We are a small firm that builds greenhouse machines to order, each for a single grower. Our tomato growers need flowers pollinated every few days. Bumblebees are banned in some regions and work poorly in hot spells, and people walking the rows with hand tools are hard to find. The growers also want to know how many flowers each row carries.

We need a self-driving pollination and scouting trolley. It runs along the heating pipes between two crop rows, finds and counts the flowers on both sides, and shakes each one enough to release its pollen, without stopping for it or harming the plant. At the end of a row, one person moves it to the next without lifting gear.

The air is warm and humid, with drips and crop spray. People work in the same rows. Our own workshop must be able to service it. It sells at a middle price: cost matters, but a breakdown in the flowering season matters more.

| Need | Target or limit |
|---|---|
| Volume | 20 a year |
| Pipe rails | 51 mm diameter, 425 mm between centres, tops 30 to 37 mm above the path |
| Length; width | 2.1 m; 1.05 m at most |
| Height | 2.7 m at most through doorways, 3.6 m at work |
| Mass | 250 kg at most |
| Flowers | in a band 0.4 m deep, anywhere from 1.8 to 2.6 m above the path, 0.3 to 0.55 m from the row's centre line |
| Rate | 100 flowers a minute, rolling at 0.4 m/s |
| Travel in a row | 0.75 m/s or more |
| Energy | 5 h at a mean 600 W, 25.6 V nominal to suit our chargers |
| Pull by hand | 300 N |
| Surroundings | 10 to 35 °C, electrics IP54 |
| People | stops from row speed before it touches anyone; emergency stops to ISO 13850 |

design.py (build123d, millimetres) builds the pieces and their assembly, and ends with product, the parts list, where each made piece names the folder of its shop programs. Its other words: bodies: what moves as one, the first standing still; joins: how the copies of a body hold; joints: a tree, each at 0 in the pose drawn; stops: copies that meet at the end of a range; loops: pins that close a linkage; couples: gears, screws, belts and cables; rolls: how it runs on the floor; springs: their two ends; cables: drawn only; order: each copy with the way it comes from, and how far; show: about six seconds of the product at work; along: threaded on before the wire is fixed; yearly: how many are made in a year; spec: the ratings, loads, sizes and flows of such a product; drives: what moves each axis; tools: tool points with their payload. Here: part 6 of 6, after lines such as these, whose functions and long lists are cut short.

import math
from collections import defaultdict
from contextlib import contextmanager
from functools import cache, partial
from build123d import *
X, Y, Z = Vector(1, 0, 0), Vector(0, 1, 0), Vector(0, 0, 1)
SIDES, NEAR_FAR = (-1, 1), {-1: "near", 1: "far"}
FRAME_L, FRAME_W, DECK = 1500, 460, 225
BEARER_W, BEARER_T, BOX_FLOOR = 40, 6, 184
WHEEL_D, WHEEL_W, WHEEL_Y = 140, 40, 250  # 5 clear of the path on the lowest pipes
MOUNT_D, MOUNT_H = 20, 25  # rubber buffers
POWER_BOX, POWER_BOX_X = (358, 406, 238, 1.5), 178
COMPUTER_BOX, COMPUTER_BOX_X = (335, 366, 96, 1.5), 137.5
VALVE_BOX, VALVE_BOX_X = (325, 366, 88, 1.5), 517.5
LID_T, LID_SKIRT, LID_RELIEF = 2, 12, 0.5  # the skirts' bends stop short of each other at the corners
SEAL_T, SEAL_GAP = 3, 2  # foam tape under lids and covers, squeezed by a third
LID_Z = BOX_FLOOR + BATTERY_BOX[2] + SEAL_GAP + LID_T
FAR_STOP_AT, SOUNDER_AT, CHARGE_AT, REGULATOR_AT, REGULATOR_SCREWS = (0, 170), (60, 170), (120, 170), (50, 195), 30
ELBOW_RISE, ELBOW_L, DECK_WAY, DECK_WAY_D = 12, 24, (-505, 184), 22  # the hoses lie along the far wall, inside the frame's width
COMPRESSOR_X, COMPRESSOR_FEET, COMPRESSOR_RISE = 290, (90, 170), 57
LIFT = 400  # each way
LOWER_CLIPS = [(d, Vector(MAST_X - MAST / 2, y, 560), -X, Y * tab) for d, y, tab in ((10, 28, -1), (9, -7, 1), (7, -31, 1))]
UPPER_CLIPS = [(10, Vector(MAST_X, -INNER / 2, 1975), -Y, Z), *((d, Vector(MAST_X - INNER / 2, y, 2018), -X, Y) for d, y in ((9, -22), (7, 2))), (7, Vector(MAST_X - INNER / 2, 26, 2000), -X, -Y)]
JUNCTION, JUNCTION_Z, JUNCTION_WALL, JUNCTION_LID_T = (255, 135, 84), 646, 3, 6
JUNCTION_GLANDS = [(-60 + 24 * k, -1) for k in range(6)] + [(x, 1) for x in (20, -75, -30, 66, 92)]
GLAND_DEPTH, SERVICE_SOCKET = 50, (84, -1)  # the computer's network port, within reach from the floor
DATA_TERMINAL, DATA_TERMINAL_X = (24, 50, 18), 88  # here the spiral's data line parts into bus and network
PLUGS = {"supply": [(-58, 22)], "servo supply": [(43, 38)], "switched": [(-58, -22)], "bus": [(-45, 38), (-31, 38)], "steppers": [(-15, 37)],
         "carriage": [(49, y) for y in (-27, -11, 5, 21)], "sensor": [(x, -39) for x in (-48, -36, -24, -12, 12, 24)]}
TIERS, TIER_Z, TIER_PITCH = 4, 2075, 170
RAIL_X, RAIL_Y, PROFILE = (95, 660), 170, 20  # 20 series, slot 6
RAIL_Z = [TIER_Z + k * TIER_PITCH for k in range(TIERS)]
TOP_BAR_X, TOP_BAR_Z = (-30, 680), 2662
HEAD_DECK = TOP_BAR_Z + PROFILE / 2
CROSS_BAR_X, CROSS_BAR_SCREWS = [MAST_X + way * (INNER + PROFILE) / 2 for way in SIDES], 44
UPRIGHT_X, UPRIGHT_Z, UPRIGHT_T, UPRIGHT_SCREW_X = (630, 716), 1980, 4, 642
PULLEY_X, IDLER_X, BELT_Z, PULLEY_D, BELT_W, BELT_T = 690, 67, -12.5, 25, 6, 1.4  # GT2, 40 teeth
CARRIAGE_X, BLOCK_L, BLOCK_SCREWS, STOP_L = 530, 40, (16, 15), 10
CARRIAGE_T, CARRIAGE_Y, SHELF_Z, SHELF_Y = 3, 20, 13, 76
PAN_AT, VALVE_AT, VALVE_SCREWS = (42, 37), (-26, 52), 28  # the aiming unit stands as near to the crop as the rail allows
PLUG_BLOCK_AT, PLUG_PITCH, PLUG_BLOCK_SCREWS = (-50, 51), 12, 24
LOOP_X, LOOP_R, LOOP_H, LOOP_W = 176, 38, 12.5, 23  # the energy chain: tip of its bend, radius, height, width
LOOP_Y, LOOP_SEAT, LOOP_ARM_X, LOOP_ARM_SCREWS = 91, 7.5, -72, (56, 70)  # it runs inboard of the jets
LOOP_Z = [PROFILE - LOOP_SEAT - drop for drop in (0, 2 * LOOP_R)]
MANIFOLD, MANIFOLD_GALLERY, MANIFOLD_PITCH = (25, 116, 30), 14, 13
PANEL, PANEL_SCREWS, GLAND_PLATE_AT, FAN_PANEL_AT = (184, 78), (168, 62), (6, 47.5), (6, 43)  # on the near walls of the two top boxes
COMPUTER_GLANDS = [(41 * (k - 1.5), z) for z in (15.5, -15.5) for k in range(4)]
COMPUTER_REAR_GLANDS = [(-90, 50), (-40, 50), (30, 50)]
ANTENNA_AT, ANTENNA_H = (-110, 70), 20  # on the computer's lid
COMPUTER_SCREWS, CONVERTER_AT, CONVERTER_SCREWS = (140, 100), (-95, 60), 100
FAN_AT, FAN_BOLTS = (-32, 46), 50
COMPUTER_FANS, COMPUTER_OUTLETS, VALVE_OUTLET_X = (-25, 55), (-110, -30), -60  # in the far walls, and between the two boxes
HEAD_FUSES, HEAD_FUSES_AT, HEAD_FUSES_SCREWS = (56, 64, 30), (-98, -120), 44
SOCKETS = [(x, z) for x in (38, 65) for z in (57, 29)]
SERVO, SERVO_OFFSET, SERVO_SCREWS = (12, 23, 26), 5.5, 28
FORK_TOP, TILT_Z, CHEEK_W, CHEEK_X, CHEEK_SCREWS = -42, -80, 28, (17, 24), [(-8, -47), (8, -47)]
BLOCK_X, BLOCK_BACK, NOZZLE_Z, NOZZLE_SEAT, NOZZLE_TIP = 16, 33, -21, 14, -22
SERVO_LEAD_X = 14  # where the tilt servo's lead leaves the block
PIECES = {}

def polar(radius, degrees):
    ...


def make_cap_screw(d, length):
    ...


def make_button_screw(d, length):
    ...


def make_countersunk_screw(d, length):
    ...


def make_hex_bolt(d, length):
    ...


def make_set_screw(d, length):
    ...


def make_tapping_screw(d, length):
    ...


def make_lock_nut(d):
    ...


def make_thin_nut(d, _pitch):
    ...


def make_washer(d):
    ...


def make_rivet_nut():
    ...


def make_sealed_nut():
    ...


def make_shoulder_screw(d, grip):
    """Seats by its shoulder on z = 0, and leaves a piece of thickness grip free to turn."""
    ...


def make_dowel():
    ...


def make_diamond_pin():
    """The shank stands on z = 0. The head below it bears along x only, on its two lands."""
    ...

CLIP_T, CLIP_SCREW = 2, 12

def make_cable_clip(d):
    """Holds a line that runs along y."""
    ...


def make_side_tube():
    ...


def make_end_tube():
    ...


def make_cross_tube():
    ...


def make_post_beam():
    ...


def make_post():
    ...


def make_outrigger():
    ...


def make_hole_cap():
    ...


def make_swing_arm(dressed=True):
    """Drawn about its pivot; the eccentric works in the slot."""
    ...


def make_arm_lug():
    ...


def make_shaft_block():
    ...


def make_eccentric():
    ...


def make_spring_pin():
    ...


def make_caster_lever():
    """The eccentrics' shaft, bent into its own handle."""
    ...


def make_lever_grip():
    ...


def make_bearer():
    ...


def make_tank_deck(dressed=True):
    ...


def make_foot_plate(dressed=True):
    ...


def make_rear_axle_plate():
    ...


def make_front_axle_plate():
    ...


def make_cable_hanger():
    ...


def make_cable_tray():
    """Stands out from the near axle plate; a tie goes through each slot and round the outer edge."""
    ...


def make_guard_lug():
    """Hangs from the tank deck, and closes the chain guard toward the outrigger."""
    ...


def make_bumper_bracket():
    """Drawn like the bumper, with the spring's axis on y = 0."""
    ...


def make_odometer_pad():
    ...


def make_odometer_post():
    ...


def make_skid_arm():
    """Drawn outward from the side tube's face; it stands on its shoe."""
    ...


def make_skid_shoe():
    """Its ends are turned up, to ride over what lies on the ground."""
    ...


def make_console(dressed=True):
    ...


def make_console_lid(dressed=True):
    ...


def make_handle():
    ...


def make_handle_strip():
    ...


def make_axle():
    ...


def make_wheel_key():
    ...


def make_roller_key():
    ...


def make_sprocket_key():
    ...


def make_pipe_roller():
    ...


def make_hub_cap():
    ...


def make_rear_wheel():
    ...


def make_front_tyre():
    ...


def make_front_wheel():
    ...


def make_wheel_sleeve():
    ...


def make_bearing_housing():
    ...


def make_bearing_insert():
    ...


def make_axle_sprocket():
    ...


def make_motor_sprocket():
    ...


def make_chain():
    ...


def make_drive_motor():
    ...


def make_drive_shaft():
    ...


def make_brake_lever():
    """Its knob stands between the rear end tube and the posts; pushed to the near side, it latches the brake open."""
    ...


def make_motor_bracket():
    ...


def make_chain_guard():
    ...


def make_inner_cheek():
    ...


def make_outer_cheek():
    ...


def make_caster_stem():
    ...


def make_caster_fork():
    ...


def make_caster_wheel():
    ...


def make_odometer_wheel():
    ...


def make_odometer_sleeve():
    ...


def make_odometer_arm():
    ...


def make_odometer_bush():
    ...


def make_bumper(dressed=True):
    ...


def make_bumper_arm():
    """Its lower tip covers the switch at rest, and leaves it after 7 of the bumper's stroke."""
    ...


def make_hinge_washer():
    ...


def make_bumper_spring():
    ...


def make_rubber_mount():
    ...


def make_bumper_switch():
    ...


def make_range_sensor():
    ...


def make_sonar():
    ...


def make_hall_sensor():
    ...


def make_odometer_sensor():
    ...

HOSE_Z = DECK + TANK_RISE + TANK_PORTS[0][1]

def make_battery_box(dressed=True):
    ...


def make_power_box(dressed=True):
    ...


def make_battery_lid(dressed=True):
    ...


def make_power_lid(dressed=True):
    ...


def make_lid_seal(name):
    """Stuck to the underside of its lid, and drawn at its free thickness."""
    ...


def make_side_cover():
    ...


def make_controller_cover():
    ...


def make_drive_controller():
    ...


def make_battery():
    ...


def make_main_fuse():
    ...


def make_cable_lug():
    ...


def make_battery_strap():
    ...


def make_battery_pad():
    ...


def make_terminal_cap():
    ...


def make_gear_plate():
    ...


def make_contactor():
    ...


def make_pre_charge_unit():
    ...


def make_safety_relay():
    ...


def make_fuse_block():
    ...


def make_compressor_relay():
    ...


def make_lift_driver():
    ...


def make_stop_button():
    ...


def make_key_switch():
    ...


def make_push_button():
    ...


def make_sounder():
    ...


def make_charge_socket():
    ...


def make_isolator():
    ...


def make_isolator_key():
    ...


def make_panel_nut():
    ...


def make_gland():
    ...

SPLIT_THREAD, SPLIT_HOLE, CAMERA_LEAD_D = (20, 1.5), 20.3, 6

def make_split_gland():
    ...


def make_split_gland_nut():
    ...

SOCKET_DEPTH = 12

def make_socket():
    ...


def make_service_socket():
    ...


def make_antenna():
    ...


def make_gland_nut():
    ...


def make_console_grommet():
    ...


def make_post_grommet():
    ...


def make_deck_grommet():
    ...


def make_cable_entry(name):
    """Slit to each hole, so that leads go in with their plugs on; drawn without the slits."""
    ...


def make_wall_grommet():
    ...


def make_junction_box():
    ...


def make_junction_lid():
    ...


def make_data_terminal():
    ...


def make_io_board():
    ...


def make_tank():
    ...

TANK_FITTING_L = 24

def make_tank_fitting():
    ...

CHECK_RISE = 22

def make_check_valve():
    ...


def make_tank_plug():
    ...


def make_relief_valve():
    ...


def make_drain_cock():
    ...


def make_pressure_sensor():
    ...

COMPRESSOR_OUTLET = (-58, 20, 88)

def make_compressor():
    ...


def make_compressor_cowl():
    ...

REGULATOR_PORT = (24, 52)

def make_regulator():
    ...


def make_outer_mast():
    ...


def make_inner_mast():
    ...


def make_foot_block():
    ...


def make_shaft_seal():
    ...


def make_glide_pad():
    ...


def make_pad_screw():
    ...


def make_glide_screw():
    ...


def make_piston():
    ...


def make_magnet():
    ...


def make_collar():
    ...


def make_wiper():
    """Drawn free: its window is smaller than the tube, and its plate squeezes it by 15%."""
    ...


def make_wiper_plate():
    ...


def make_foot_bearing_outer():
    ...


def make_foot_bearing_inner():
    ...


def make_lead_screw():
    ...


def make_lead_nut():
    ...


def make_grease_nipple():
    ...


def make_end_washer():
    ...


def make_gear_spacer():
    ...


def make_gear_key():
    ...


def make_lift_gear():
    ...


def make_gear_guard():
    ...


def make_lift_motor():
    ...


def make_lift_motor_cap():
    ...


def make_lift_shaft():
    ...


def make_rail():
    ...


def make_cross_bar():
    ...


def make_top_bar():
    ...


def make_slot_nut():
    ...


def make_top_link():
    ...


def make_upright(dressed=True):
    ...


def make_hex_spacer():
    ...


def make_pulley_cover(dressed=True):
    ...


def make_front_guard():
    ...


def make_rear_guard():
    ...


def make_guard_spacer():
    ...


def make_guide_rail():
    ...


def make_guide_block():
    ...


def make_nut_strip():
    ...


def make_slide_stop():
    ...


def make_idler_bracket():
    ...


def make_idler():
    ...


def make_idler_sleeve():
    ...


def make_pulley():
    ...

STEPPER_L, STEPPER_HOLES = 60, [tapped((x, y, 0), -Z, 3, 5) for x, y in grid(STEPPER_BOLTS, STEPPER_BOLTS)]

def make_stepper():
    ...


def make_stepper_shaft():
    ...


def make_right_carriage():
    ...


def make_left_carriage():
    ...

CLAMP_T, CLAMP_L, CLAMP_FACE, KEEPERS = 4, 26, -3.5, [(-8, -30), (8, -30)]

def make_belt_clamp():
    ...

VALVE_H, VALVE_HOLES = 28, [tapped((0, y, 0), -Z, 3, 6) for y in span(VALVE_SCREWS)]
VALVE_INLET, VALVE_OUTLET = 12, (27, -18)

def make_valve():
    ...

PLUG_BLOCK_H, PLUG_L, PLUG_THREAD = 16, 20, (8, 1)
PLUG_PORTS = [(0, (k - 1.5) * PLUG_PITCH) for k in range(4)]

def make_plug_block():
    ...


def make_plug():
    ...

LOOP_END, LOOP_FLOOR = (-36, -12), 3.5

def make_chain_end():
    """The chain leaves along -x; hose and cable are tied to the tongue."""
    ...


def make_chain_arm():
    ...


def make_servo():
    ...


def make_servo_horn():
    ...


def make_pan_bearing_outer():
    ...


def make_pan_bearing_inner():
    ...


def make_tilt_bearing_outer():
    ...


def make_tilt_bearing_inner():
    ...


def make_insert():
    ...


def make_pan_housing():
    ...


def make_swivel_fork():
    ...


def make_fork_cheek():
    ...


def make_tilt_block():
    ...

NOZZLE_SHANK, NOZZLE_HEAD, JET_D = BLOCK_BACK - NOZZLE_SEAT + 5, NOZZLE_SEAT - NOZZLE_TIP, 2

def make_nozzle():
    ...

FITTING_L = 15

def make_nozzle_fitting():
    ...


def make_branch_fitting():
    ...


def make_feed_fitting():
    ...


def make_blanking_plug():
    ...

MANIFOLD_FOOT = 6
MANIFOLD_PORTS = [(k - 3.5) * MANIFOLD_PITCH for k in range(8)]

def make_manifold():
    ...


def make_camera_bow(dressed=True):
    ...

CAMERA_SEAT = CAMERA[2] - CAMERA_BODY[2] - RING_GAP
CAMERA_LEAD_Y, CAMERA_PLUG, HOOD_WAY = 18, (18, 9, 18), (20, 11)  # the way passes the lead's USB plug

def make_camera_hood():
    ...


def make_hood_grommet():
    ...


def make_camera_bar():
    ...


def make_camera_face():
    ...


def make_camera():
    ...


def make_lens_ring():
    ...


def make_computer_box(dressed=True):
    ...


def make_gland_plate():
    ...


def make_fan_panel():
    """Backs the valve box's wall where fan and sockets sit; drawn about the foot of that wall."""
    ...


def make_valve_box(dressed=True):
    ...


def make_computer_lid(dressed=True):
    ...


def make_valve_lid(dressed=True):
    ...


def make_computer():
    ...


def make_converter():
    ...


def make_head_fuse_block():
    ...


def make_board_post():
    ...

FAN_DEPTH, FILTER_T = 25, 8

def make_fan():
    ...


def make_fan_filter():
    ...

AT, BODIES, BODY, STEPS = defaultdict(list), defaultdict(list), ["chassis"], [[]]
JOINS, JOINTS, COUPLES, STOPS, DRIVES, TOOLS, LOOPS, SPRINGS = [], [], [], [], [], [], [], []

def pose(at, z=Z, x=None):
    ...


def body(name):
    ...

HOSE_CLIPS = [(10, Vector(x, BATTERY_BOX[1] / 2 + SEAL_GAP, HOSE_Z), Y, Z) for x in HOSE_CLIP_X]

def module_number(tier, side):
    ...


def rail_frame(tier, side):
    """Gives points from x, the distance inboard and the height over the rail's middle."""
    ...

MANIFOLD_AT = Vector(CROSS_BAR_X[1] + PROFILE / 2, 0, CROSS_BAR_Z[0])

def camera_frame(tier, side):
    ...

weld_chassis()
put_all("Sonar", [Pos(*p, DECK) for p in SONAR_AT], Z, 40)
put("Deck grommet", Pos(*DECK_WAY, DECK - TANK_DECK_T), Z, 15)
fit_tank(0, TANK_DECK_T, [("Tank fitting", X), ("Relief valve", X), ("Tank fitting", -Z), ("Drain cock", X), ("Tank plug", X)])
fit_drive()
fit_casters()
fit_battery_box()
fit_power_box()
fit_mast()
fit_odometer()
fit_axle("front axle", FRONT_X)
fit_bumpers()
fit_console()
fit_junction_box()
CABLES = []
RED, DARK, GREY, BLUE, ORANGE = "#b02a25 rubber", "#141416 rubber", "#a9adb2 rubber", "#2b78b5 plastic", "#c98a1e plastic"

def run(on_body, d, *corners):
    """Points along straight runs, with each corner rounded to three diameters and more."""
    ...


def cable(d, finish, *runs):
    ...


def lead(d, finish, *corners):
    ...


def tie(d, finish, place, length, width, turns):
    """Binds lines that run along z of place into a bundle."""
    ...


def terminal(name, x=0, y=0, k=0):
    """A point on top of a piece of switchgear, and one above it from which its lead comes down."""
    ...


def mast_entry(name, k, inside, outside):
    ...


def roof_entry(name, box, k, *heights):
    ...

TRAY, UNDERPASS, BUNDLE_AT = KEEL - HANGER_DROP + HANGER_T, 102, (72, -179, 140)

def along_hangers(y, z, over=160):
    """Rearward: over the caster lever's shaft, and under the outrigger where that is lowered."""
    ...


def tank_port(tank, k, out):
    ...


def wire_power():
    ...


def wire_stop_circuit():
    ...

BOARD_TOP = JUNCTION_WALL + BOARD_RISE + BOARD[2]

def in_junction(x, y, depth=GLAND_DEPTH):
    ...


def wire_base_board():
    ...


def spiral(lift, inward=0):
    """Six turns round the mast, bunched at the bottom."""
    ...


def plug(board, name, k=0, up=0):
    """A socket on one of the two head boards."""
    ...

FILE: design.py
def lay_air_and_spiral():
    elbow_end = lambda tank, k, way, more=0: tank_port(tank, k, ELBOW_RISE) + way * (ELBOW_L + more)
    outlet = Vector(COMPRESSOR_X, 0, LID_Z + MOUNT_H + COMPRESSOR_RISE) + Vector(COMPRESSOR_OUTLET)
    regulator = lambda side, out=0: Vector(POWER_BOX_X + POWER_BOX[0] / 2 + REGULATOR_PORT[0], REGULATOR_AT[0] + side * (REGULATOR_PORT[1] + out), BOX_FLOOR + REGULATOR_AT[1])
    held = lambda clips, k, before, after: [clips[k][1] + clips[k][2] * (clips[k][0] / 2 + CLIP_T) + way for way in (before, after)]
    check, down = tank_port(1, 2, CHECK_RISE) + Z * ELBOW_L, elbow_end(1, 1, -Z)
    lead(10, "stainless steel", outlet, outlet - X * 34, (205, 50, 690), (196, 90, 712), (180, 140, 700), check + Z * 66, check)
    lead(10, BLUE, down, (down.X, down.Y, HOSE_Z), *held(HOSE_CLIPS, 1, X * 40, X * -40), *held(HOSE_CLIPS, 0, X * 40, X * -60), elbow_end(0, 0, X, 30), elbow_end(0, 0, X))
    lead(10, BLUE, elbow_end(0, 2, -Z), elbow_end(0, 2, -Z, 14), (*DECK_WAY, DECK + 18), (*DECK_WAY, UNDERPASS), *along_hangers(DECK_WAY[1], TRAY + 5)[::-1], (30, 150, 122), (30, -200, 122), (100, -214, TRAY + 5),
         (350, -214, TRAY + 5), (400, -140, 136), (400, -40, 260), regulator(-1, 36), regulator(-1))
    tie(8, BLUE, pose(BUNDLE_AT, X), 86, 42, 3)
    for on_body, at, way in spiral(0, 3)[1::8]:
        with body(on_body):
            tie(2.4, DARK, pose(at, Vector(way), Vector(way).cross(Y)), 35, 18.6, 2)
    feed = MANIFOLD_AT + Vector(MANIFOLD[0] / 2, 0, -MANIFOLD_FOOT - TANK_FITTING_L)
    gland = lambda k, out: Vector(COMPUTER_BOX_X - COMPUTER_BOX[0] / 2 - out, COMPUTER_REAR_GLANDS[k][0], HEAD_DECK + COMPUTER_REAR_GLANDS[k][1])
    cable(10, BLUE, run("chassis", 10, regulator(1), regulator(1, 38), (470, 140, 440), *held(LOWER_CLIPS, 0, Z * -70, Z * 60), (415, 20, 745)), spiral(0),
          run("lift", 10, (440, -40, 1955), *held(UPPER_CLIPS, 0, X * -55, X * 65), feed - Z * 45, feed))
    cable(9, BLUE, run("chassis", 9, *terminal("Fuse block", 8, 36)(335)[::-1], (250, 120, 335), *mast_entry("Spiral entry", 1, 310, 420), (455, 100, 400), *held(LOWER_CLIPS, 1, Z * -90, Z * 60), (420, 4, 755)), spiral(10),
          run("lift", 9, (445, -28, 1950), *held(UPPER_CLIPS, 1, Z * -33, Z * 24), (468, -44, 2088), (468, -44, 2560), *roof_entry("Head entry", 2, 0, -45, 64), *head_fuse(-18, -6, 64)))
    cable(7, BLUE, run("chassis", 7, *terminal("Fuse block", 24, 36)(320)[::-1], (260, 110, 320), *mast_entry("Spiral entry", 2, 320, 435), (468, 105, 380), *held(LOWER_CLIPS, 2, Z * -120, Z * 60), (424, -12, 738)), spiral(-10),
          run("lift", 7, (440, -22, 1928), *held(UPPER_CLIPS, 2, Z * -33, Z * 24), (455, -20, 2088), (455, -20, 2560), (380, -20, 2655), (0, -80, 2655), gland(0, 56) - Z * 67, gland(0, 56), gland(0, -60), (35, 0, HEAD_DECK + 30), (57.5, 0, HEAD_DECK + 30)))
    x, bus, port, top = JUNCTION_GLANDS[-1][0], PLUGS["bus"][0], SERVICE_SOCKET[0], JUNCTION_WALL + DATA_TERMINAL[2]
    cable(7, BLUE, run("chassis", 7, in_junction(x, 14, top), in_junction(x, 14), in_junction(x, 116), (630, -36, 772)), spiral(-5, 7.5)[4:-1],
          run("lift", 7, (452, 36, 1912), *held(UPPER_CLIPS, 3, Z * -36, Z * 42), (455, 20, 2088), (455, 20, 2560), (380, 20, 2655), (0, 30, 2655), gland(2, 56) - Z * 67, gland(2, 56), gland(2, -30), gland(2, -62) - Z * 16, gland(2, -87.5) - Z * 16))
    lead(4, GREY, in_junction(port, 0, top), in_junction(port, 0, 68), in_junction(*bus, 68), in_junction(*bus, BOARD_TOP))
    lead(4, GREY, in_junction(port, -16, top), in_junction(port, -16), in_junction(port, SOCKET_DEPTH - JUNCTION[1] / 2))
    with body("lift"):
        stud = Vector(COMPUTER_BOX_X + ANTENNA_AT[0], ANTENNA_AT[1], HEAD_DECK + COMPUTER_BOX[2] + SEAL_GAP + LID_T - 9)
        lead(3, DARK, stud, stud - Z * 20, (-10, 100, HEAD_DECK + 66), (-10, 160, HEAD_DECK + 50), (30, 160, HEAD_DECK + 20), (0, 110, HEAD_DECK + 20), (30, 90, HEAD_DECK + 30), (57.5, 90, HEAD_DECK + 30))  # with slack to lay the lid aside
        lead(6, GREY, (70, -25, HEAD_DECK + 30), (70, -48, HEAD_DECK + 30), gland(1, -40), gland(1, 45), gland(1, 45) - Z * 62, (340, -40, 2660), *roof_entry("Head entry", 2, 1, -27, 50), plug(0, "bus", 0, 38), plug(0, "bus"))


def head_fuse(x, y, z):
    """A point z over the valve box's floor, and the terminal under it."""
    return [Vector(VALVE_BOX_X + HEAD_FUSES_AT[0] + x, HEAD_FUSES_AT[1] + y, HEAD_DECK + h) for h in (z, VALVE_BOX[3] + HEAD_FUSES[2])]


def wire_top_boxes():
    converter = lambda x, y, z: [Vector(VALVE_BOX_X + CONVERTER_AT[0] + x, CONVERTER_AT[1] + y, HEAD_DECK + h) for h in (VALVE_BOX[3] + 34, z)]
    lead(6, RED, *converter(0, -45, 56), *head_fuse(0, 20, 56))
    lead(8, RED, *converter(-10, -30, 66), *head_fuse(-8, 10, 66))
    for k in range(2):
        lead(6, RED, *head_fuse(10 + 9 * k, -18, 70 + 7 * k)[::-1], plug(k, "servo supply", 0, 58 + 7 * k), plug(k, "servo supply"))
        lead(5, RED, *head_fuse(18, 2 + 16 * k, 52 + 10 * k)[::-1], plug(k, "supply", 0, 40 + 10 * k), plug(k, "supply"))
    lead(4, GREY, plug(0, "bus", 1), plug(0, "bus", 1, 36), plug(1, "bus", 0, 36), plug(1, "bus"))
    inside = lambda x, z, depth: Vector(VALVE_BOX_X + x, -VALVE_BOX[1] / 2 + depth, HEAD_DECK + z)
    hub = FAN_DEPTH + VALVE_BOX[3]
    for core, beside in ((RED, -1.25), (DARK, 1.25)):
        lead(1.6, core, inside(FAN_AT[0] + beside, FAN_AT[1], hub + LID_T), inside(FAN_AT[0] + beside, FAN_AT[1], 70), plug(0, "switched") + Y * beside)
        for x in COMPUTER_FANS:
            lead(1.6, core, *((COMPUTER_BOX_X + x + beside, COMPUTER_BOX[1] / 2 - depth, HEAD_DECK + z) for depth, z in ((hub, FAN_AT[1]), (40, FAN_AT[1]), (46, 20), (58, 20))))
    for k, (x, z) in enumerate(SOCKETS):
        lead(4, GREY, inside(x, z, SOCKET_DEPTH), inside(x, z, 48 + 4 * k), plug(0, "sensor", k + 2))


def lay_belt(tier, side):
    """Open-ended GT2 timing belt, 6 wide and 1325 long: from the clamp round the pulley, back through the rail, and round the idler to the clamp."""
    n, spot, r = module_number(tier, side), rail_frame(tier, side), (PULLEY_D + BELT_T) / 2
    point = lambda on_body, x, z, way: [on_body, list(spot(x, 0, BELT_Z + z)), list(way)]
    cable(BELT_T, DARK, [point(f"slide {n}", CARRIAGE_X + CLAMP_L / 2, -r, X), point("lift", PULLEY_X, -r, X), point(f"stepper {n}", PULLEY_X + r, 0, Z), point("lift", PULLEY_X, r, -X),
                         point("lift", IDLER_X, r, -X), point(f"idler {n}", IDLER_X - r, 0, -Z), point("lift", IDLER_X, -r, X), point(f"slide {n}", CARRIAGE_X - CLAMP_L / 2, -r, X)])


def feed_carriage(tier, side):
    """Hose and cable come along the rail from the front, tied to the combs at both ends of the energy chain."""
    spot, slide, (upper, lower) = rail_frame(tier, side), f"slide {module_number(tier, side)}", LOOP_Z
    fixed, moving, bend = CROSS_BAR_X[0] + LOOP_END[0], CARRIAGE_X + LOOP_ARM_X + LOOP_END[0], LOOP_X + LOOP_R
    point = lambda on_body, x, y, z, way: [on_body, [round(v, 2) for v in spot(x, y, z)], list(way)]
    loop = lambda y: [point("lift", fixed, y, upper, -X), point("lift", bend, y, upper, -X), point("lift", LOOP_X, y, upper - LOOP_R, -Z), point("lift", bend, y, lower, X), point(slide, moving, y, lower, X)]
    cable(LOOP_H, DARK, loop(LOOP_Y))
    rise = lambda x, y, lane, z: [spot(CARRIAGE_X + u, v, w) for u, v, w in ((LOOP_ARM_X, lane, lower), (x, lane, lower), (x, y, z - 15), (x, y, z))]
    lane, outlet = LOOP_Y + 3.1, MANIFOLD_AT + Vector(MANIFOLD[0] + FITTING_L + 3, side * MANIFOLD_PORTS[-1 - tier], MANIFOLD_GALLERY)
    riser = [(outlet.X + 24, outlet.Y, RAIL_Z[tier] - 40)] * (tier > 0)
    cable(6, DARK, run("lift", 6, outlet, outlet + X * 24, *riser, spot(outlet.X + 24, lane, upper), spot(CROSS_BAR_X[0], lane, upper)), loop(lane),
          run(slide, 6, *rise(VALVE_AT[0], VALVE_AT[1] + VALVE_INLET, lane, SHELF_Z - VALVE_H - 6)))
    lane, socket = LOOP_Y - 3.1, plug(side > 0, "carriage", tier)
    over, under = roof_entry("Tier entry", side > 0, tier, 56, -28)
    riser = [(under.X + 38, under.Y - side * 6, z) for z in (2590, RAIL_Z[tier] + 60)] * (tier < TIERS - 1)
    cable(6, DARK, run("lift", 6, socket, (socket.X, socket.Y, over.Z), over, under, *riser, spot(under.X + 38, lane, upper), spot(CROSS_BAR_X[0], lane, upper)), loop(lane),
          run(slide, 6, *rise(PLUG_BLOCK_AT[0], PLUG_BLOCK_AT[1] + PLUG_PORTS[3][1], lane, SHELF_Z - PLUG_BLOCK_H - PLUG_L)))


def wire_carriage(tier, side):
    n, spot = module_number(tier, side), rail_frame(tier, side)
    slide, tilt, shelf = f"slide {n}", f"tilt {n}", lambda x, y, z: spot(CARRIAGE_X + x, y, SHELF_Z + z)
    unit = lambda x, y, z: shelf(PAN_AT[0] - side * x, PAN_AT[1] + y, z)
    tail = lambda k, drop, beside=0: [shelf(PLUG_BLOCK_AT[0], PLUG_BLOCK_AT[1] + PLUG_PORTS[k][1] + beside, -PLUG_BLOCK_H - PLUG_L - z) for z in (0, drop)]
    for core, beside in ((RED, -0.8), (DARK, 0.8)):
        cable(1.6, core, run(slide, 1.6, *tail(2, 12, beside), shelf(VALVE_AT[0], 50 + beside, -48), shelf(VALVE_AT[0], 50 + beside, -VALVE_H)))
    for core, beside in zip((DARK, RED, ORANGE), (-1.2, 0, 1.2)):
        cable(1.2, core, run(slide, 1.2, *tail(0, 10, beside), shelf(-14, 36 + beside, -46), shelf(-4, 50 + beside, -4), shelf(PAN_AT[0] - SERVO[0] / 2, 50 + beside, -4)))
        cable(1.2, core, run(slide, 2.4, *tail(1, 20, beside), shelf(-14, 45 + beside, -56), shelf(-8, 82 + beside, -40)), run(tilt, 1.2, *(unit(x, y, TILT_Z + beside) for x, y in ((SERVO_LEAD_X, 44), (SERVO_LEAD_X, 11), (SERVO[2] - BLOCK_X, 11)))))
    x, y, z = VALVE_AT[0], VALVE_AT[1] + VALVE_OUTLET[0], VALVE_OUTLET[1]
    coil = [[slide, [round(c, 2) for c in shelf(x + 10 + 1.25 * k, y + 25 + u, v - 60)], [round(c, 3) for c in Vector(0.06, -side * v / 13, -u / 13).normalized()]]
            for k, (u, v) in ((k, polar(13, -90 * k)) for k in range(29))]
    cable(4, DARK, run(slide, 4, shelf(x, y, z), shelf(x, y + 38, z), shelf(x + 6, y + 38, z - 24)), coil, run(tilt, 4, *(unit(0, NOZZLE_SEAT + NOZZLE_SHANK + FITTING_L + more, TILT_Z + NOZZLE_Z) for more in (3, 0))))


def wire_stepper(tier, side):
    back = lambda k, z, out=0: rail_frame(k, side)(PULLEY_X + 12, PROFILE / 2 + UPRIGHT_T + STEPPER_L + out, BELT_Z + z)
    if tier + 1 < TIERS:
        lead(5, DARK, back(tier, 10), back(tier, 10, 18), back(tier + 1, -10, 18), back(tier + 1, -10))
    else:
        socket, (over, under) = plug(side > 0, "steppers"), roof_entry("Tier entry", side > 0, TIERS, 66, -24)
        lead(5, DARK, socket, (socket.X, socket.Y, over.Z), over, under, back(tier, 10, 18) + Z * 50, back(tier, 10, 18), back(tier, 10))


def wire_camera(tier, side):
    k = 4 * (side > 0) + tier
    x, z, _ = Vector(GLAND_PLATE_AT) + Vector(COMPUTER_GLANDS[k])
    gland = lambda out: Vector(COMPUTER_BOX_X + x, -COMPUTER_BOX[1] / 2 - out, HEAD_DECK + z)
    lane, out, under = -146 + 7 * k, 43 if side > 0 else 51, 262 + 34 * tier - 17 * (side > 0)
    socket = lambda depth: (camera_frame(tier, side) * Pos(0, CAMERA_LEAD_Y, depth)).position
    turn = socket(-26 - 9 * tier)
    lead(CAMERA_LEAD_D, DARK, Vector(gland(0).X, -25, HEAD_DECK + z / 2 + 10), gland(-60), gland(out), (under, -COMPUTER_BOX[1] / 2 - out + 8, 2636), (under + 30, lane, 2636), (under + 80, lane, TOP_BAR_Z), (730, lane, TOP_BAR_Z),
         (turn.X, turn.Y, TOP_BAR_Z - 10), turn, socket(CAMERA_SEAT - CAMERA_PLUG[2]))


wire_power()
wire_stop_circuit()
wire_base_board()
lay_air_and_spiral()
with body("lift"):
    wire_top_boxes()
    for tier in range(TIERS):
        for side in SIDES:
            lay_belt(tier, side)
            feed_carriage(tier, side)
            wire_carriage(tier, side)
            wire_stepper(tier, side)
            wire_camera(tier, side)


if __name__ == "__main__":
    assembly = Compound(children=[
        *[place * make_side_tube() for place in AT["Side tube"]],  # Side tube
        *[place * make_end_tube() for place in AT["End tube"]],  # End tube
        *[place * make_cross_tube() for place in AT["Cross tube"]],  # Cross tube
        *[place * make_post_beam() for place in AT["Post beam"]],  # Post beam
        *[place * make_bearer() for place in AT["Bearer"]],  # Bearer
        *[place * make_tank_deck() for place in AT["Tank deck"]],  # Tank deck
        *[place * make_foot_plate() for place in AT["Foot plate"]],  # Foot plate
        *[place * make_guard_lug() for place in AT["Guard lug"]],  # Guard lug
        *[place * make_rear_axle_plate() for place in AT["Rear axle plate"]],  # Rear axle plate
        *[place * make_front_axle_plate() for place in AT["Front axle plate"]],  # Front axle plate
        *[place * make_cable_hanger() for place in AT["Cable hanger"]],  # Cable hanger
        *[place * make_cable_tray() for place in AT["Cable tray"]],  # Cable tray
        *[place * make_skid_arm() for place in AT["Skid arm"]],  # Skid arm
        *[place * make_skid_shoe() for place in AT["Skid shoe"]],  # Skid shoe
        *[place * make_arm_lug() for place in AT["Arm lug"]],  # Arm lug
        *[place * make_bumper_bracket() for place in AT["Bumper bracket"]],  # Bumper bracket
        *[place * make_odometer_pad() for place in AT["Odometer pad"]],  # Odometer pad
        *[place * make_odometer_post() for place in AT["Odometer post"]],  # Odometer post
        *[place * make_post() for place in AT["Post"]],  # Post
        *[place * make_console() for place in AT["Console"]],  # Console
        *[place * make_sonar() for place in AT["Sonar"]],  # Sonar
        *[place * make_deck_grommet() for place in AT["Deck grommet"]],  # Deck grommet
        *[place * make_tank() for place in AT["Tank"]],  # Tank
        *[place * make_tank_fitting() for place in AT["Tank fitting"]],  # Tank fitting
        *[place * make_relief_valve() for place in AT["Relief valve"]],  # Relief valve
        *[place * make_drain_cock() for place in AT["Drain cock"]],  # Drain cock
        *[place * make_tank_plug() for place in AT["Tank plug"]],  # Tank plug
        *[place * make_cap_screw(6, 14) for place in AT["Cap screw M6x14"]],  # Cap screw M6x14
        *[place * make_rivet_nut() for place in AT["Rivet nut"]],  # Rivet nut
        *[place * make_motor_bracket() for place in AT["Motor bracket"]],  # Motor bracket
        *[place * make_drive_motor() for place in AT["Drive motor"]],  # Drive motor
        *[place * make_drive_shaft() for place in AT["Drive shaft"]],  # Drive shaft
        *[place * make_brake_lever() for place in AT["Brake lever"]],  # Brake lever
        *[place * make_cap_screw(6, 16) for place in AT["Cap screw M6x16"]],  # Cap screw M6x16
        *[place * make_motor_sprocket() for place in AT["Motor sprocket"]],  # Motor sprocket
        *[place * make_set_screw(5, 6) for place in AT["Set screw M5x6"]],  # Set screw M5x6
        *[place * make_cap_screw(6, 12) for place in AT["Cap screw M6x12"]],  # Cap screw M6x12
        *[place * make_axle() for place in AT["Axle"]],  # Axle
        *[place * make_sprocket_key() for place in AT["Sprocket key"]],  # Sprocket key
        *[place * make_axle_sprocket() for place in AT["Axle sprocket"]],  # Axle sprocket
        *[place * make_set_screw(6, 10) for place in AT["Set screw M6x10"]],  # Set screw M6x10
        *[place * make_bearing_housing() for place in AT["Bearing housing"]],  # Bearing housing
        *[place * make_bearing_insert() for place in AT["Bearing insert"]],  # Bearing insert
        *[place * make_set_screw(6, 5) for place in AT["Set screw M6x5"]],  # Set screw M6x5
        *[place * make_hex_bolt(10, 35) for place in AT["Hex bolt M10x35"]],  # Hex bolt M10x35
        *[place * make_lock_nut(10) for place in AT["Lock nut M10"]],  # Lock nut M10
        *[place * make_wheel_key() for place in AT["Wheel key"]],  # Wheel key
        *[place * make_pipe_roller() for place in AT["Pipe roller"]],  # Pipe roller
        *[place * make_rear_wheel() for place in AT["Rear wheel"]],  # Rear wheel
        *[place * make_hub_cap() for place in AT["Hub cap"]],  # Hub cap
        *[place * make_countersunk_screw(8, 25) for place in AT["Countersunk screw M8x25"]],  # Countersunk screw M8x25
        *[place * make_chain() for place in AT["Chain"]],  # Chain
        *[place * make_chain_guard() for place in AT["Chain guard"]],  # Chain guard
        *[place * make_inner_cheek() for place in AT["Inner cheek"]],  # Inner cheek
        *[place * make_outer_cheek() for place in AT["Outer cheek"]],  # Outer cheek
        *[place * make_button_screw(5, 12) for place in AT["Button screw M5x12"]],  # Button screw M5x12
        *[place * make_shaft_block() for place in AT["Shaft block"]],  # Shaft block
        *[place * make_cap_screw(5, 25) for place in AT["Cap screw M5x25"]],  # Cap screw M5x25
        *[place * make_outrigger() for place in AT["Outrigger"]],  # Outrigger
        *[place * make_swing_arm() for place in AT["Swing arm"]],  # Swing arm
        *[place * make_caster_stem() for place in AT["Caster stem"]],  # Caster stem

        *[place * make_caster_fork() for place in AT["Caster fork"]],  # Caster fork
        *[place * make_caster_wheel() for place in AT["Caster wheel"]],  # Caster wheel
        *[place * make_hole_cap() for place in AT["Hole cap"]],  # Hole cap
        *[place * make_shoulder_screw(8, 10) for place in AT["Shoulder screw M8x10"]],  # Shoulder screw M8x10
        *[place * make_eccentric() for place in AT["Eccentric"]],  # Eccentric
        *[place * make_caster_lever() for place in AT["Caster lever"]],  # Caster lever
        *[place * make_lever_grip() for place in AT["Lever grip"]],  # Lever grip
        *[place * make_spring_pin() for place in AT["Spring pin"]],  # Spring pin
        *[place * make_battery_box() for place in AT["Battery box"]],  # Battery box
        *[place * make_sealed_nut() for place in AT["Sealed nut"]],  # Sealed nut
        *[place * make_cable_clip(10) for place in AT["Cable clip 10"]],  # Cable clip 10
        *[place * make_button_screw(4, 6) for place in AT["Button screw M4x6"]],  # Button screw M4x6
        *[place * make_battery() for place in AT["Battery"]],  # Battery
        *[place * make_battery_strap() for place in AT["Battery strap"]],  # Battery strap
        *[place * make_battery_pad() for place in AT["Battery pad"]],  # Battery pad
        *[place * make_cap_screw(6, 10) for place in AT["Cap screw M6x10"]],  # Cap screw M6x10
        *[place * make_main_fuse() for place in AT["Main fuse"]],  # Main fuse
        *[place * make_hex_bolt(8, 16) for place in AT["Hex bolt M8x16"]],  # Hex bolt M8x16
        *[place * make_terminal_cap() for place in AT["Terminal cap"]],  # Terminal cap
        *[place * make_cable_lug() for place in AT["Cable lug"]],  # Cable lug
        *[place * make_controller_cover() for place in AT["Controller cover"]],  # Controller cover
        *[place * make_lid_seal("Cover seal") for place in AT["Cover seal"]],  # Cover seal
        *[place * make_drive_controller() for place in AT["Drive controller"]],  # Drive controller
        *[place * make_button_screw(4, 8) for place in AT["Button screw M4x8"]],  # Button screw M4x8
        *[place * make_battery_lid() for place in AT["Battery lid"]],  # Battery lid
        *[place * make_lid_seal("Battery seal") for place in AT["Battery seal"]],  # Battery seal
        *[place * make_isolator() for place in AT["Isolator"]],  # Isolator
        *[place * make_isolator_key() for place in AT["Isolator key"]],  # Isolator key
        *[place * make_panel_nut() for place in AT["Panel nut"]],  # Panel nut
        *[place * make_power_box() for place in AT["Power box"]],  # Power box
        *[place * make_cable_entry("Rear entry") for place in AT["Rear entry"]],  # Rear entry
        *[place * make_cable_entry("Front entry") for place in AT["Front entry"]],  # Front entry
        *[place * make_cable_entry("Board entry") for place in AT["Board entry"]],  # Board entry
        *[place * make_cable_entry("Lift entry") for place in AT["Lift entry"]],  # Lift entry
        *[place * make_cable_entry("Spiral entry") for place in AT["Spiral entry"]],  # Spiral entry
        *[place * make_regulator() for place in AT["Regulator"]],  # Regulator
        *[place * make_button_screw(5, 8) for place in AT["Button screw M5x8"]],  # Button screw M5x8
        *[place * make_wall_grommet() for place in AT["Wall grommet"]],  # Wall grommet
        *[place * make_gear_plate() for place in AT["Gear plate"]],  # Gear plate
        *[place * make_contactor() for place in AT["Contactor"]],  # Contactor
        *[place * make_pre_charge_unit() for place in AT["Pre-charge unit"]],  # Pre-charge unit
        *[place * make_cap_screw(4, 10) for place in AT["Cap screw M4x10"]],  # Cap screw M4x10
        *[place * make_safety_relay() for place in AT["Safety relay"]],  # Safety relay
        *[place * make_fuse_block() for place in AT["Fuse block"]],  # Fuse block
        *[place * make_compressor_relay() for place in AT["Compressor relay"]],  # Compressor relay
        *[place * make_lift_driver() for place in AT["Lift driver"]],  # Lift driver
        *[place * make_stop_button() for place in AT["Stop button"]],  # Stop button
        *[place * make_sounder() for place in AT["Sounder"]],  # Sounder
        *[place * make_charge_socket() for place in AT["Charge socket"]],  # Charge socket
        *[place * make_side_cover() for place in AT["Side cover"]],  # Side cover
        *[place * make_power_lid() for place in AT["Power lid"]],  # Power lid
        *[place * make_lid_seal("Power seal") for place in AT["Power seal"]],  # Power seal
        *[place * make_check_valve() for place in AT["Check valve"]],  # Check valve
        *[place * make_pressure_sensor() for place in AT["Pressure sensor"]],  # Pressure sensor
        *[place * make_rubber_mount() for place in AT["Rubber mount"]],  # Rubber mount
        *[place * make_button_screw(6, 10) for place in AT["Button screw M6x10"]],  # Button screw M6x10
        *[place * make_compressor() for place in AT["Compressor"]],  # Compressor
        *[place * make_compressor_cowl() for place in AT["Compressor cowl"]],  # Compressor cowl
        *[place * make_lock_nut(6) for place in AT["Lock nut M6"]],  # Lock nut M6
        *[place * make_foot_block() for place in AT["Foot block"]],  # Foot block
        *[place * make_shaft_seal() for place in AT["Shaft seal"]],  # Shaft seal
        *[place * make_dowel() for place in AT["Dowel"]],  # Dowel
        *[place * make_diamond_pin() for place in AT["Diamond pin"]],  # Diamond pin
        *[place * make_foot_bearing_outer() for place in AT["Foot bearing outer"]],  # Foot bearing outer
        *[place * make_foot_bearing_inner() for place in AT["Foot bearing inner"]],  # Foot bearing inner
        *[place * make_lead_screw() for place in AT["Lead screw"]],  # Lead screw
        *[place * make_lead_nut() for place in AT["Lead nut"]],  # Lead nut
        *[place * make_grease_nipple() for place in AT["Grease nipple"]],  # Grease nipple
        *[place * make_piston() for place in AT["Piston"]],  # Piston
        *[place * make_pad_screw() for place in AT["Pad screw"]],  # Pad screw
        *[place * make_glide_pad() for place in AT["Glide pad"]],  # Glide pad
        *[place * make_cap_screw(5, 20) for place in AT["Cap screw M5x20"]],  # Cap screw M5x20
        *[place * make_magnet() for place in AT["Magnet"]],  # Magnet
        *[place * make_glide_screw() for place in AT["Glide screw"]],  # Glide screw
        *[place * make_end_washer() for place in AT["End washer"]],  # End washer
        *[place * make_inner_mast() for place in AT["Inner mast"]],  # Inner mast
        *[place * make_button_screw(5, 16) for place in AT["Button screw M5x16"]],  # Button screw M5x16
        *[place * make_outer_mast() for place in AT["Outer mast"]],  # Outer mast
        *[place * make_button_screw(8, 16) for place in AT["Button screw M8x16"]],  # Button screw M8x16
        *[place * make_collar() for place in AT["Collar"]],  # Collar
        *[place * make_set_screw(8, 6) for place in AT["Set screw M8x6"]],  # Set screw M8x6
        *[place * make_wiper() for place in AT["Wiper"]],  # Wiper
        *[place * make_wiper_plate() for place in AT["Wiper plate"]],  # Wiper plate
        *[place * make_button_screw(4, 10) for place in AT["Button screw M4x10"]],  # Button screw M4x10
        *[place * make_hall_sensor() for place in AT["Hall sensor"]],  # Hall sensor
        *[place * make_cable_clip(9) for place in AT["Cable clip 9"]],  # Cable clip 9
        *[place * make_cable_clip(7) for place in AT["Cable clip 7"]],  # Cable clip 7
        *[place * make_cross_bar() for place in AT["Cross bar"]],  # Cross bar
        *[place * make_button_screw(5, 20) for place in AT["Button screw M5x20"]],  # Button screw M5x20
        *[place * make_slot_nut() for place in AT["Slot nut"]],  # Slot nut
        *[place * make_chain_end() for place in AT["Chain end"]],  # Chain end
        *[place * make_countersunk_screw(5, 8) for place in AT["Countersunk screw M5x8"]],  # Countersunk screw M5x8
        *[place * make_button_screw(5, 30) for place in AT["Button screw M5x30"]],  # Button screw M5x30
        *[place * make_manifold() for place in AT["Manifold"]],  # Manifold
        *[place * make_blanking_plug() for place in AT["Blanking plug"]],  # Blanking plug
        *[place * make_feed_fitting() for place in AT["Feed fitting"]],  # Feed fitting
        *[place * make_branch_fitting() for place in AT["Branch fitting"]],  # Branch fitting
        *[place * make_cap_screw(5, 55) for place in AT["Cap screw M5x55"]],  # Cap screw M5x55
        *[place * make_rail() for place in AT["Rail"]],  # Rail
        *[place * make_nut_strip() for place in AT["Nut strip"]],  # Nut strip
        *[place * make_guide_rail() for place in AT["Guide rail"]],  # Guide rail
        *[place * make_guide_block() for place in AT["Guide block"]],  # Guide block
        *[place * make_cap_screw(3, 8) for place in AT["Cap screw M3x8"]],  # Cap screw M3x8
        *[place * make_slide_stop() for place in AT["Slide stop"]],  # Slide stop
        *[place * make_countersunk_screw(3, 14) for place in AT["Countersunk screw M3x14"]],  # Countersunk screw M3x14
        *[place * make_idler_bracket() for place in AT["Idler bracket"]],  # Idler bracket
        *[place * make_idler_sleeve() for place in AT["Idler sleeve"]],  # Idler sleeve
        *[place * make_idler() for place in AT["Idler"]],  # Idler
        *[place * make_lock_nut(5) for place in AT["Lock nut M5"]],  # Lock nut M5
        *[place * make_pan_housing() for place in AT["Pan housing"]],  # Pan housing
        *[place * make_servo() for place in AT["Servo"]],  # Servo
        *[place * make_servo_horn() for place in AT["Servo horn"]],  # Servo horn
        *[place * make_tapping_screw(2.2, 6.5) for place in AT["Tapping screw 2.2x6.5"]],  # Tapping screw 2.2x6.5
        *[place * make_right_carriage() for place in AT["Right carriage"]],  # Right carriage
        *[place * make_cap_screw(3, 16) for place in AT["Cap screw M3x16"]],  # Cap screw M3x16
        *[place * make_pan_bearing_outer() for place in AT["Pan bearing outer"]],  # Pan bearing outer
        *[place * make_pan_bearing_inner() for place in AT["Pan bearing inner"]],  # Pan bearing inner
        *[place * make_swivel_fork() for place in AT["Swivel fork"]],  # Swivel fork
        *[place * make_cap_screw(2.5, 12) for place in AT["Cap screw M2.5x12"]],  # Cap screw M2.5x12
        *[place * make_tilt_block() for place in AT["Tilt block"]],  # Tilt block
        *[place * make_insert() for place in AT["Insert"]],  # Insert
        *[place * make_nozzle() for place in AT["Nozzle"]],  # Nozzle
        *[place * make_thin_nut(8, 1) for place in AT["Thin nut M8x1"]],  # Thin nut M8x1
        *[place * make_nozzle_fitting() for place in AT["Nozzle fitting"]],  # Nozzle fitting
        *[place * make_cap_screw(2.5, 8) for place in AT["Cap screw M2.5x8"]],  # Cap screw M2.5x8
        *[place * make_fork_cheek() for place in AT["Fork cheek"]],  # Fork cheek
        *[place * make_tapping_screw(2.9, 13) for place in AT["Tapping screw 2.9x13"]],  # Tapping screw 2.9x13
        *[place * make_tilt_bearing_outer() for place in AT["Tilt bearing outer"]],  # Tilt bearing outer
        *[place * make_tilt_bearing_inner() for place in AT["Tilt bearing inner"]],  # Tilt bearing inner
        *[place * make_valve() for place in AT["Valve"]],  # Valve
        *[place * make_button_screw(3, 8) for place in AT["Button screw M3x8"]],  # Button screw M3x8
        *[place * make_plug_block() for place in AT["Plug block"]],  # Plug block
        *[place * make_plug() for place in AT["Plug"]],  # Plug
        *[place * make_chain_arm() for place in AT["Chain arm"]],  # Chain arm
        *[place * make_countersunk_screw(5, 16) for place in AT["Countersunk screw M5x16"]],  # Countersunk screw M5x16
        *[place * make_tapping_screw(3.5, 13) for place in AT["Tapping screw 3.5x13"]],  # Tapping screw 3.5x13
        *[place * make_belt_clamp() for place in AT["Belt clamp"]],  # Belt clamp
        *[place * make_washer(4) for place in AT["Washer M4"]],  # Washer M4
        *[place * make_tapping_screw(3.5, 9.5) for place in AT["Tapping screw 3.5x9.5"]],  # Tapping screw 3.5x9.5
        *[place * make_cap_screw(3, 6) for place in AT["Cap screw M3x6"]],  # Cap screw M3x6
        *[place * make_cap_screw(3, 10) for place in AT["Cap screw M3x10"]],  # Cap screw M3x10
        *[place * make_left_carriage() for place in AT["Left carriage"]],  # Left carriage
        *[place * make_button_screw(5, 25) for place in AT["Button screw M5x25"]],  # Button screw M5x25
        *[place * make_top_link() for place in AT["Top link"]],  # Top link
        *[place * make_top_bar() for place in AT["Top bar"]],  # Top bar
        *[place * make_upright() for place in AT["Upright"]],  # Upright
        *[place * make_washer(5) for place in AT["Washer M5"]],  # Washer M5
        *[place * make_button_screw(5, 10) for place in AT["Button screw M5x10"]],  # Button screw M5x10
        *[place * make_stepper() for place in AT["Stepper"]],  # Stepper
        *[place * make_stepper_shaft() for place in AT["Stepper shaft"]],  # Stepper shaft
        *[place * make_pulley() for place in AT["Pulley"]],  # Pulley
        *[place * make_set_screw(3, 6) for place in AT["Set screw M3x6"]],  # Set screw M3x6
        *[place * make_camera_bow() for place in AT["Camera bow"]],  # Camera bow
        *[place * make_camera_hood() for place in AT["Camera hood"]],  # Camera hood
        *[place * make_hood_grommet() for place in AT["Hood grommet"]],  # Hood grommet
        *[place * make_camera_bar() for place in AT["Camera bar"]],  # Camera bar
        *[place * make_camera() for place in AT["Camera"]],  # Camera
        *[place * make_cap_screw(3, 14) for place in AT["Cap screw M3x14"]],  # Cap screw M3x14
        *[place * make_lens_ring() for place in AT["Lens ring"]],  # Lens ring
        *[place * make_camera_face() for place in AT["Camera face"]],  # Camera face
        *[place * make_computer_box() for place in AT["Computer box"]],  # Computer box
        *[place * make_gland_plate() for place in AT["Gland plate"]],  # Gland plate
        *[place * make_lid_seal("Gland plate seal") for place in AT["Gland plate seal"]],  # Gland plate seal
        *[place * make_split_gland() for place in AT["Split gland"]],  # Split gland
        *[place * make_split_gland_nut() for place in AT["Split gland nut"]],  # Split gland nut
        *[place * make_gland() for place in AT["Gland"]],  # Gland
        *[place * make_gland_nut() for place in AT["Gland nut"]],  # Gland nut
        *[place * make_fan() for place in AT["Fan"]],  # Fan
        *[place * make_fan_filter() for place in AT["Fan filter"]],  # Fan filter
        *[place * make_button_screw(4, 16) for place in AT["Button screw M4x16"]],  # Button screw M4x16
        *[place * make_lock_nut(4) for place in AT["Lock nut M4"]],  # Lock nut M4
        *[place * make_computer() for place in AT["Computer"]],  # Computer
        *[place * make_computer_lid() for place in AT["Computer lid"]],  # Computer lid
        *[place * make_antenna() for place in AT["Antenna"]],  # Antenna
        *[place * make_lid_seal("Computer seal") for place in AT["Computer seal"]],  # Computer seal
        *[place * make_valve_box() for place in AT["Valve box"]],  # Valve box
        *[place * make_fan_panel() for place in AT["Fan panel"]],  # Fan panel
        *[place * make_board_post() for place in AT["Board post"]],  # Board post
        *[place * make_cable_entry("Tier entry") for place in AT["Tier entry"]],  # Tier entry
        *[place * make_cable_entry("Head entry") for place in AT["Head entry"]],  # Head entry
        *[place * make_socket() for place in AT["Socket"]],  # Socket
        *[place * make_converter() for place in AT["Converter"]],  # Converter
        *[place * make_head_fuse_block() for place in AT["Head fuse block"]],  # Head fuse block
        *[place * make_io_board() for place in AT["IO board"]],  # IO board
        *[place * make_valve_lid() for place in AT["Valve lid"]],  # Valve lid
        *[place * make_lid_seal("Valve seal") for place in AT["Valve seal"]],  # Valve seal
        *[place * make_hex_spacer() for place in AT["Hex spacer"]],  # Hex spacer
        *[place * make_pulley_cover() for place in AT["Pulley cover"]],  # Pulley cover
        *[place * make_guard_spacer() for place in AT["Guard spacer"]],  # Guard spacer
        *[place * make_front_guard() for place in AT["Front guard"]],  # Front guard
        *[place * make_rear_guard() for place in AT["Rear guard"]],  # Rear guard
        *[place * make_button_screw(4, 12) for place in AT["Button screw M4x12"]],  # Button screw M4x12
        *[place * make_cap_screw(10, 30) for place in AT["Cap screw M10x30"]],  # Cap screw M10x30
        *[place * make_lift_motor() for place in AT["Lift motor"]],  # Lift motor
        *[place * make_lift_motor_cap() for place in AT["Lift motor cap"]],  # Lift motor cap
        *[place * make_lift_shaft() for place in AT["Lift shaft"]],  # Lift shaft
        *[place * make_gear_spacer() for place in AT["Gear spacer"]],  # Gear spacer
        *[place * make_gear_key() for place in AT["Gear key"]],  # Gear key
        *[place * make_lift_gear() for place in AT["Lift gear"]],  # Lift gear
        *[place * make_gear_guard() for place in AT["Gear guard"]],  # Gear guard
        *[place * make_odometer_bush() for place in AT["Odometer bush"]],  # Odometer bush
        *[place * make_odometer_arm() for place in AT["Odometer arm"]],  # Odometer arm
        *[place * make_odometer_sleeve() for place in AT["Odometer sleeve"]],  # Odometer sleeve
        *[place * make_odometer_wheel() for place in AT["Odometer wheel"]],  # Odometer wheel
        *[place * make_hex_bolt(8, 70) for place in AT["Hex bolt M8x70"]],  # Hex bolt M8x70
        *[place * make_lock_nut(8) for place in AT["Lock nut M8"]],  # Lock nut M8
        *[place * make_odometer_sensor() for place in AT["Odometer sensor"]],  # Odometer sensor
        *[place * make_roller_key() for place in AT["Roller key"]],  # Roller key
        *[place * make_wheel_sleeve() for place in AT["Wheel sleeve"]],  # Wheel sleeve
        *[place * make_front_wheel() for place in AT["Front wheel"]],  # Front wheel
        *[place * make_front_tyre() for place in AT["Front tyre"]],  # Front tyre
        *[place * make_bumper_switch() for place in AT["Bumper switch"]],  # Bumper switch
        *[place * make_cap_screw(8, 8) for place in AT["Cap screw M8x8"]],  # Cap screw M8x8
        *[place * make_bumper_spring() for place in AT["Bumper spring"]],  # Bumper spring
        *[place * make_bumper() for place in AT["Bumper"]],  # Bumper
        *[place * make_bumper_arm() for place in AT["Bumper arm"]],  # Bumper arm
        *[place * make_hinge_washer() for place in AT["Hinge washer"]],  # Hinge washer
        *[place * make_shoulder_screw(6, 10) for place in AT["Shoulder screw M6x10"]],  # Shoulder screw M6x10
        *[place * make_range_sensor() for place in AT["Range sensor"]],  # Range sensor
        *[place * make_console_grommet() for place in AT["Console grommet"]],  # Console grommet
        *[place * make_post_grommet() for place in AT["Post grommet"]],  # Post grommet
        *[place * make_handle() for place in AT["Handle"]],  # Handle
        *[place * make_handle_strip() for place in AT["Handle strip"]],  # Handle strip
        *[place * make_cap_screw(8, 20) for place in AT["Cap screw M8x20"]],  # Cap screw M8x20
        *[place * make_console_lid() for place in AT["Console lid"]],  # Console lid
        *[place * make_lid_seal("Console seal") for place in AT["Console seal"]],  # Console seal
        *[place * make_key_switch() for place in AT["Key switch"]],  # Key switch
        *[place * make_push_button() for place in AT["Push button"]],  # Push button
        *[place * make_junction_box() for place in AT["Junction box"]],  # Junction box
        *[place * make_data_terminal() for place in AT["Data terminal"]],  # Data terminal
        *[place * make_service_socket() for place in AT["Service socket"]],  # Service socket
        *[place * make_tapping_screw(2.9, 9.5) for place in AT["Tapping screw 2.9x9.5"]],  # Tapping screw 2.9x9.5
        *[place * make_junction_lid() for place in AT["Junction lid"]],  # Junction lid
        *[place * make_tapping_screw(4.2, 16) for place in AT["Tapping screw 4.2x16"]],  # Tapping screw 4.2x16
    ])


def rolled(distance):
    return round(360 * distance / (math.pi * WHEEL_D))


def aim(slide, pan, tilt):
    moves = {}
    for tier in range(TIERS):
        for side in SIDES:
            n = module_number(tier, side)
            moves |= {f"slide {n}": slide, f"pan {n}": side * pan * (1 - 0.2 * tier), f"tilt {n}": tilt * (-1) ** tier}
    return moves


product = {
    "name": "Greenhouse pollination and scouting trolley",
    "yearly": 20,
    "pieces": PIECES,
    "bodies": dict(BODIES),
    "joins": JOINS,
    "joints": JOINTS,
    "stops": STOPS,
    "loops": LOOPS,
    "couples": COUPLES,
    "springs": SPRINGS,
    "drives": DRIVES,
    "tools": TOOLS,
    "rolls": {"along": [1, 0, 0], "driven_by": "travel",
              "wheels": [["travel", "Rear wheel-1"], ["near front wheel", "Front tyre-1"], ["far front wheel", "Front tyre-2"], ["odometer wheel", "Odometer wheel-1"]]},
    "cables": CABLES,
    "order": STEPS[0],
    "show": [{"move": {"travel": rolled(300), "lift": LIFT}, "seconds": 1.6},
             {"move": {"travel": rolled(360), **aim(0, 50, 30)}, "seconds": 0.5},
             {"move": {"travel": rolled(560), **aim(-200, 50, 30)}, "seconds": 1.1},
             {"move": {"travel": rolled(640), "lift": 0, **aim(0, -45, -35)}, "seconds": 1.2},
             {"move": {"travel": rolled(840), **aim(-200, -45, -35)}, "seconds": 1.1},
             {"move": {"travel": rolled(920), **aim(0, 0, 0)}, "seconds": 0.7}],
    "spec": {"grams": 203000,
             "size": [1834, 930, 2792], "volts": 25.6, "watts": 600, "run_hours": 5,
             "mates": [["Upright-1", "NEMA 17"], ["Tank-1", "G1/4"], ["Manifold-1", "G1/8"]],
             "loads": [{"in": "Tank-1", "bar": 8}, {"in": "Tank-2", "bar": 8}, {"in": "Manifold-1", "bar": 5}, {"on": "Handle-1", "newtons": 300, "way": [1, 0, 0]}],
             "flows": [{"of": "air", "bar": 3, "bore": 2, "in": list((AT["Nozzle"][0] * Pos(0, 0, 1 - NOZZLE_SHANK - FITTING_L)).position), "out": list((AT["Nozzle"][0] * Pos(0, 0, NOZZLE_HEAD - 1)).position)}]},
}
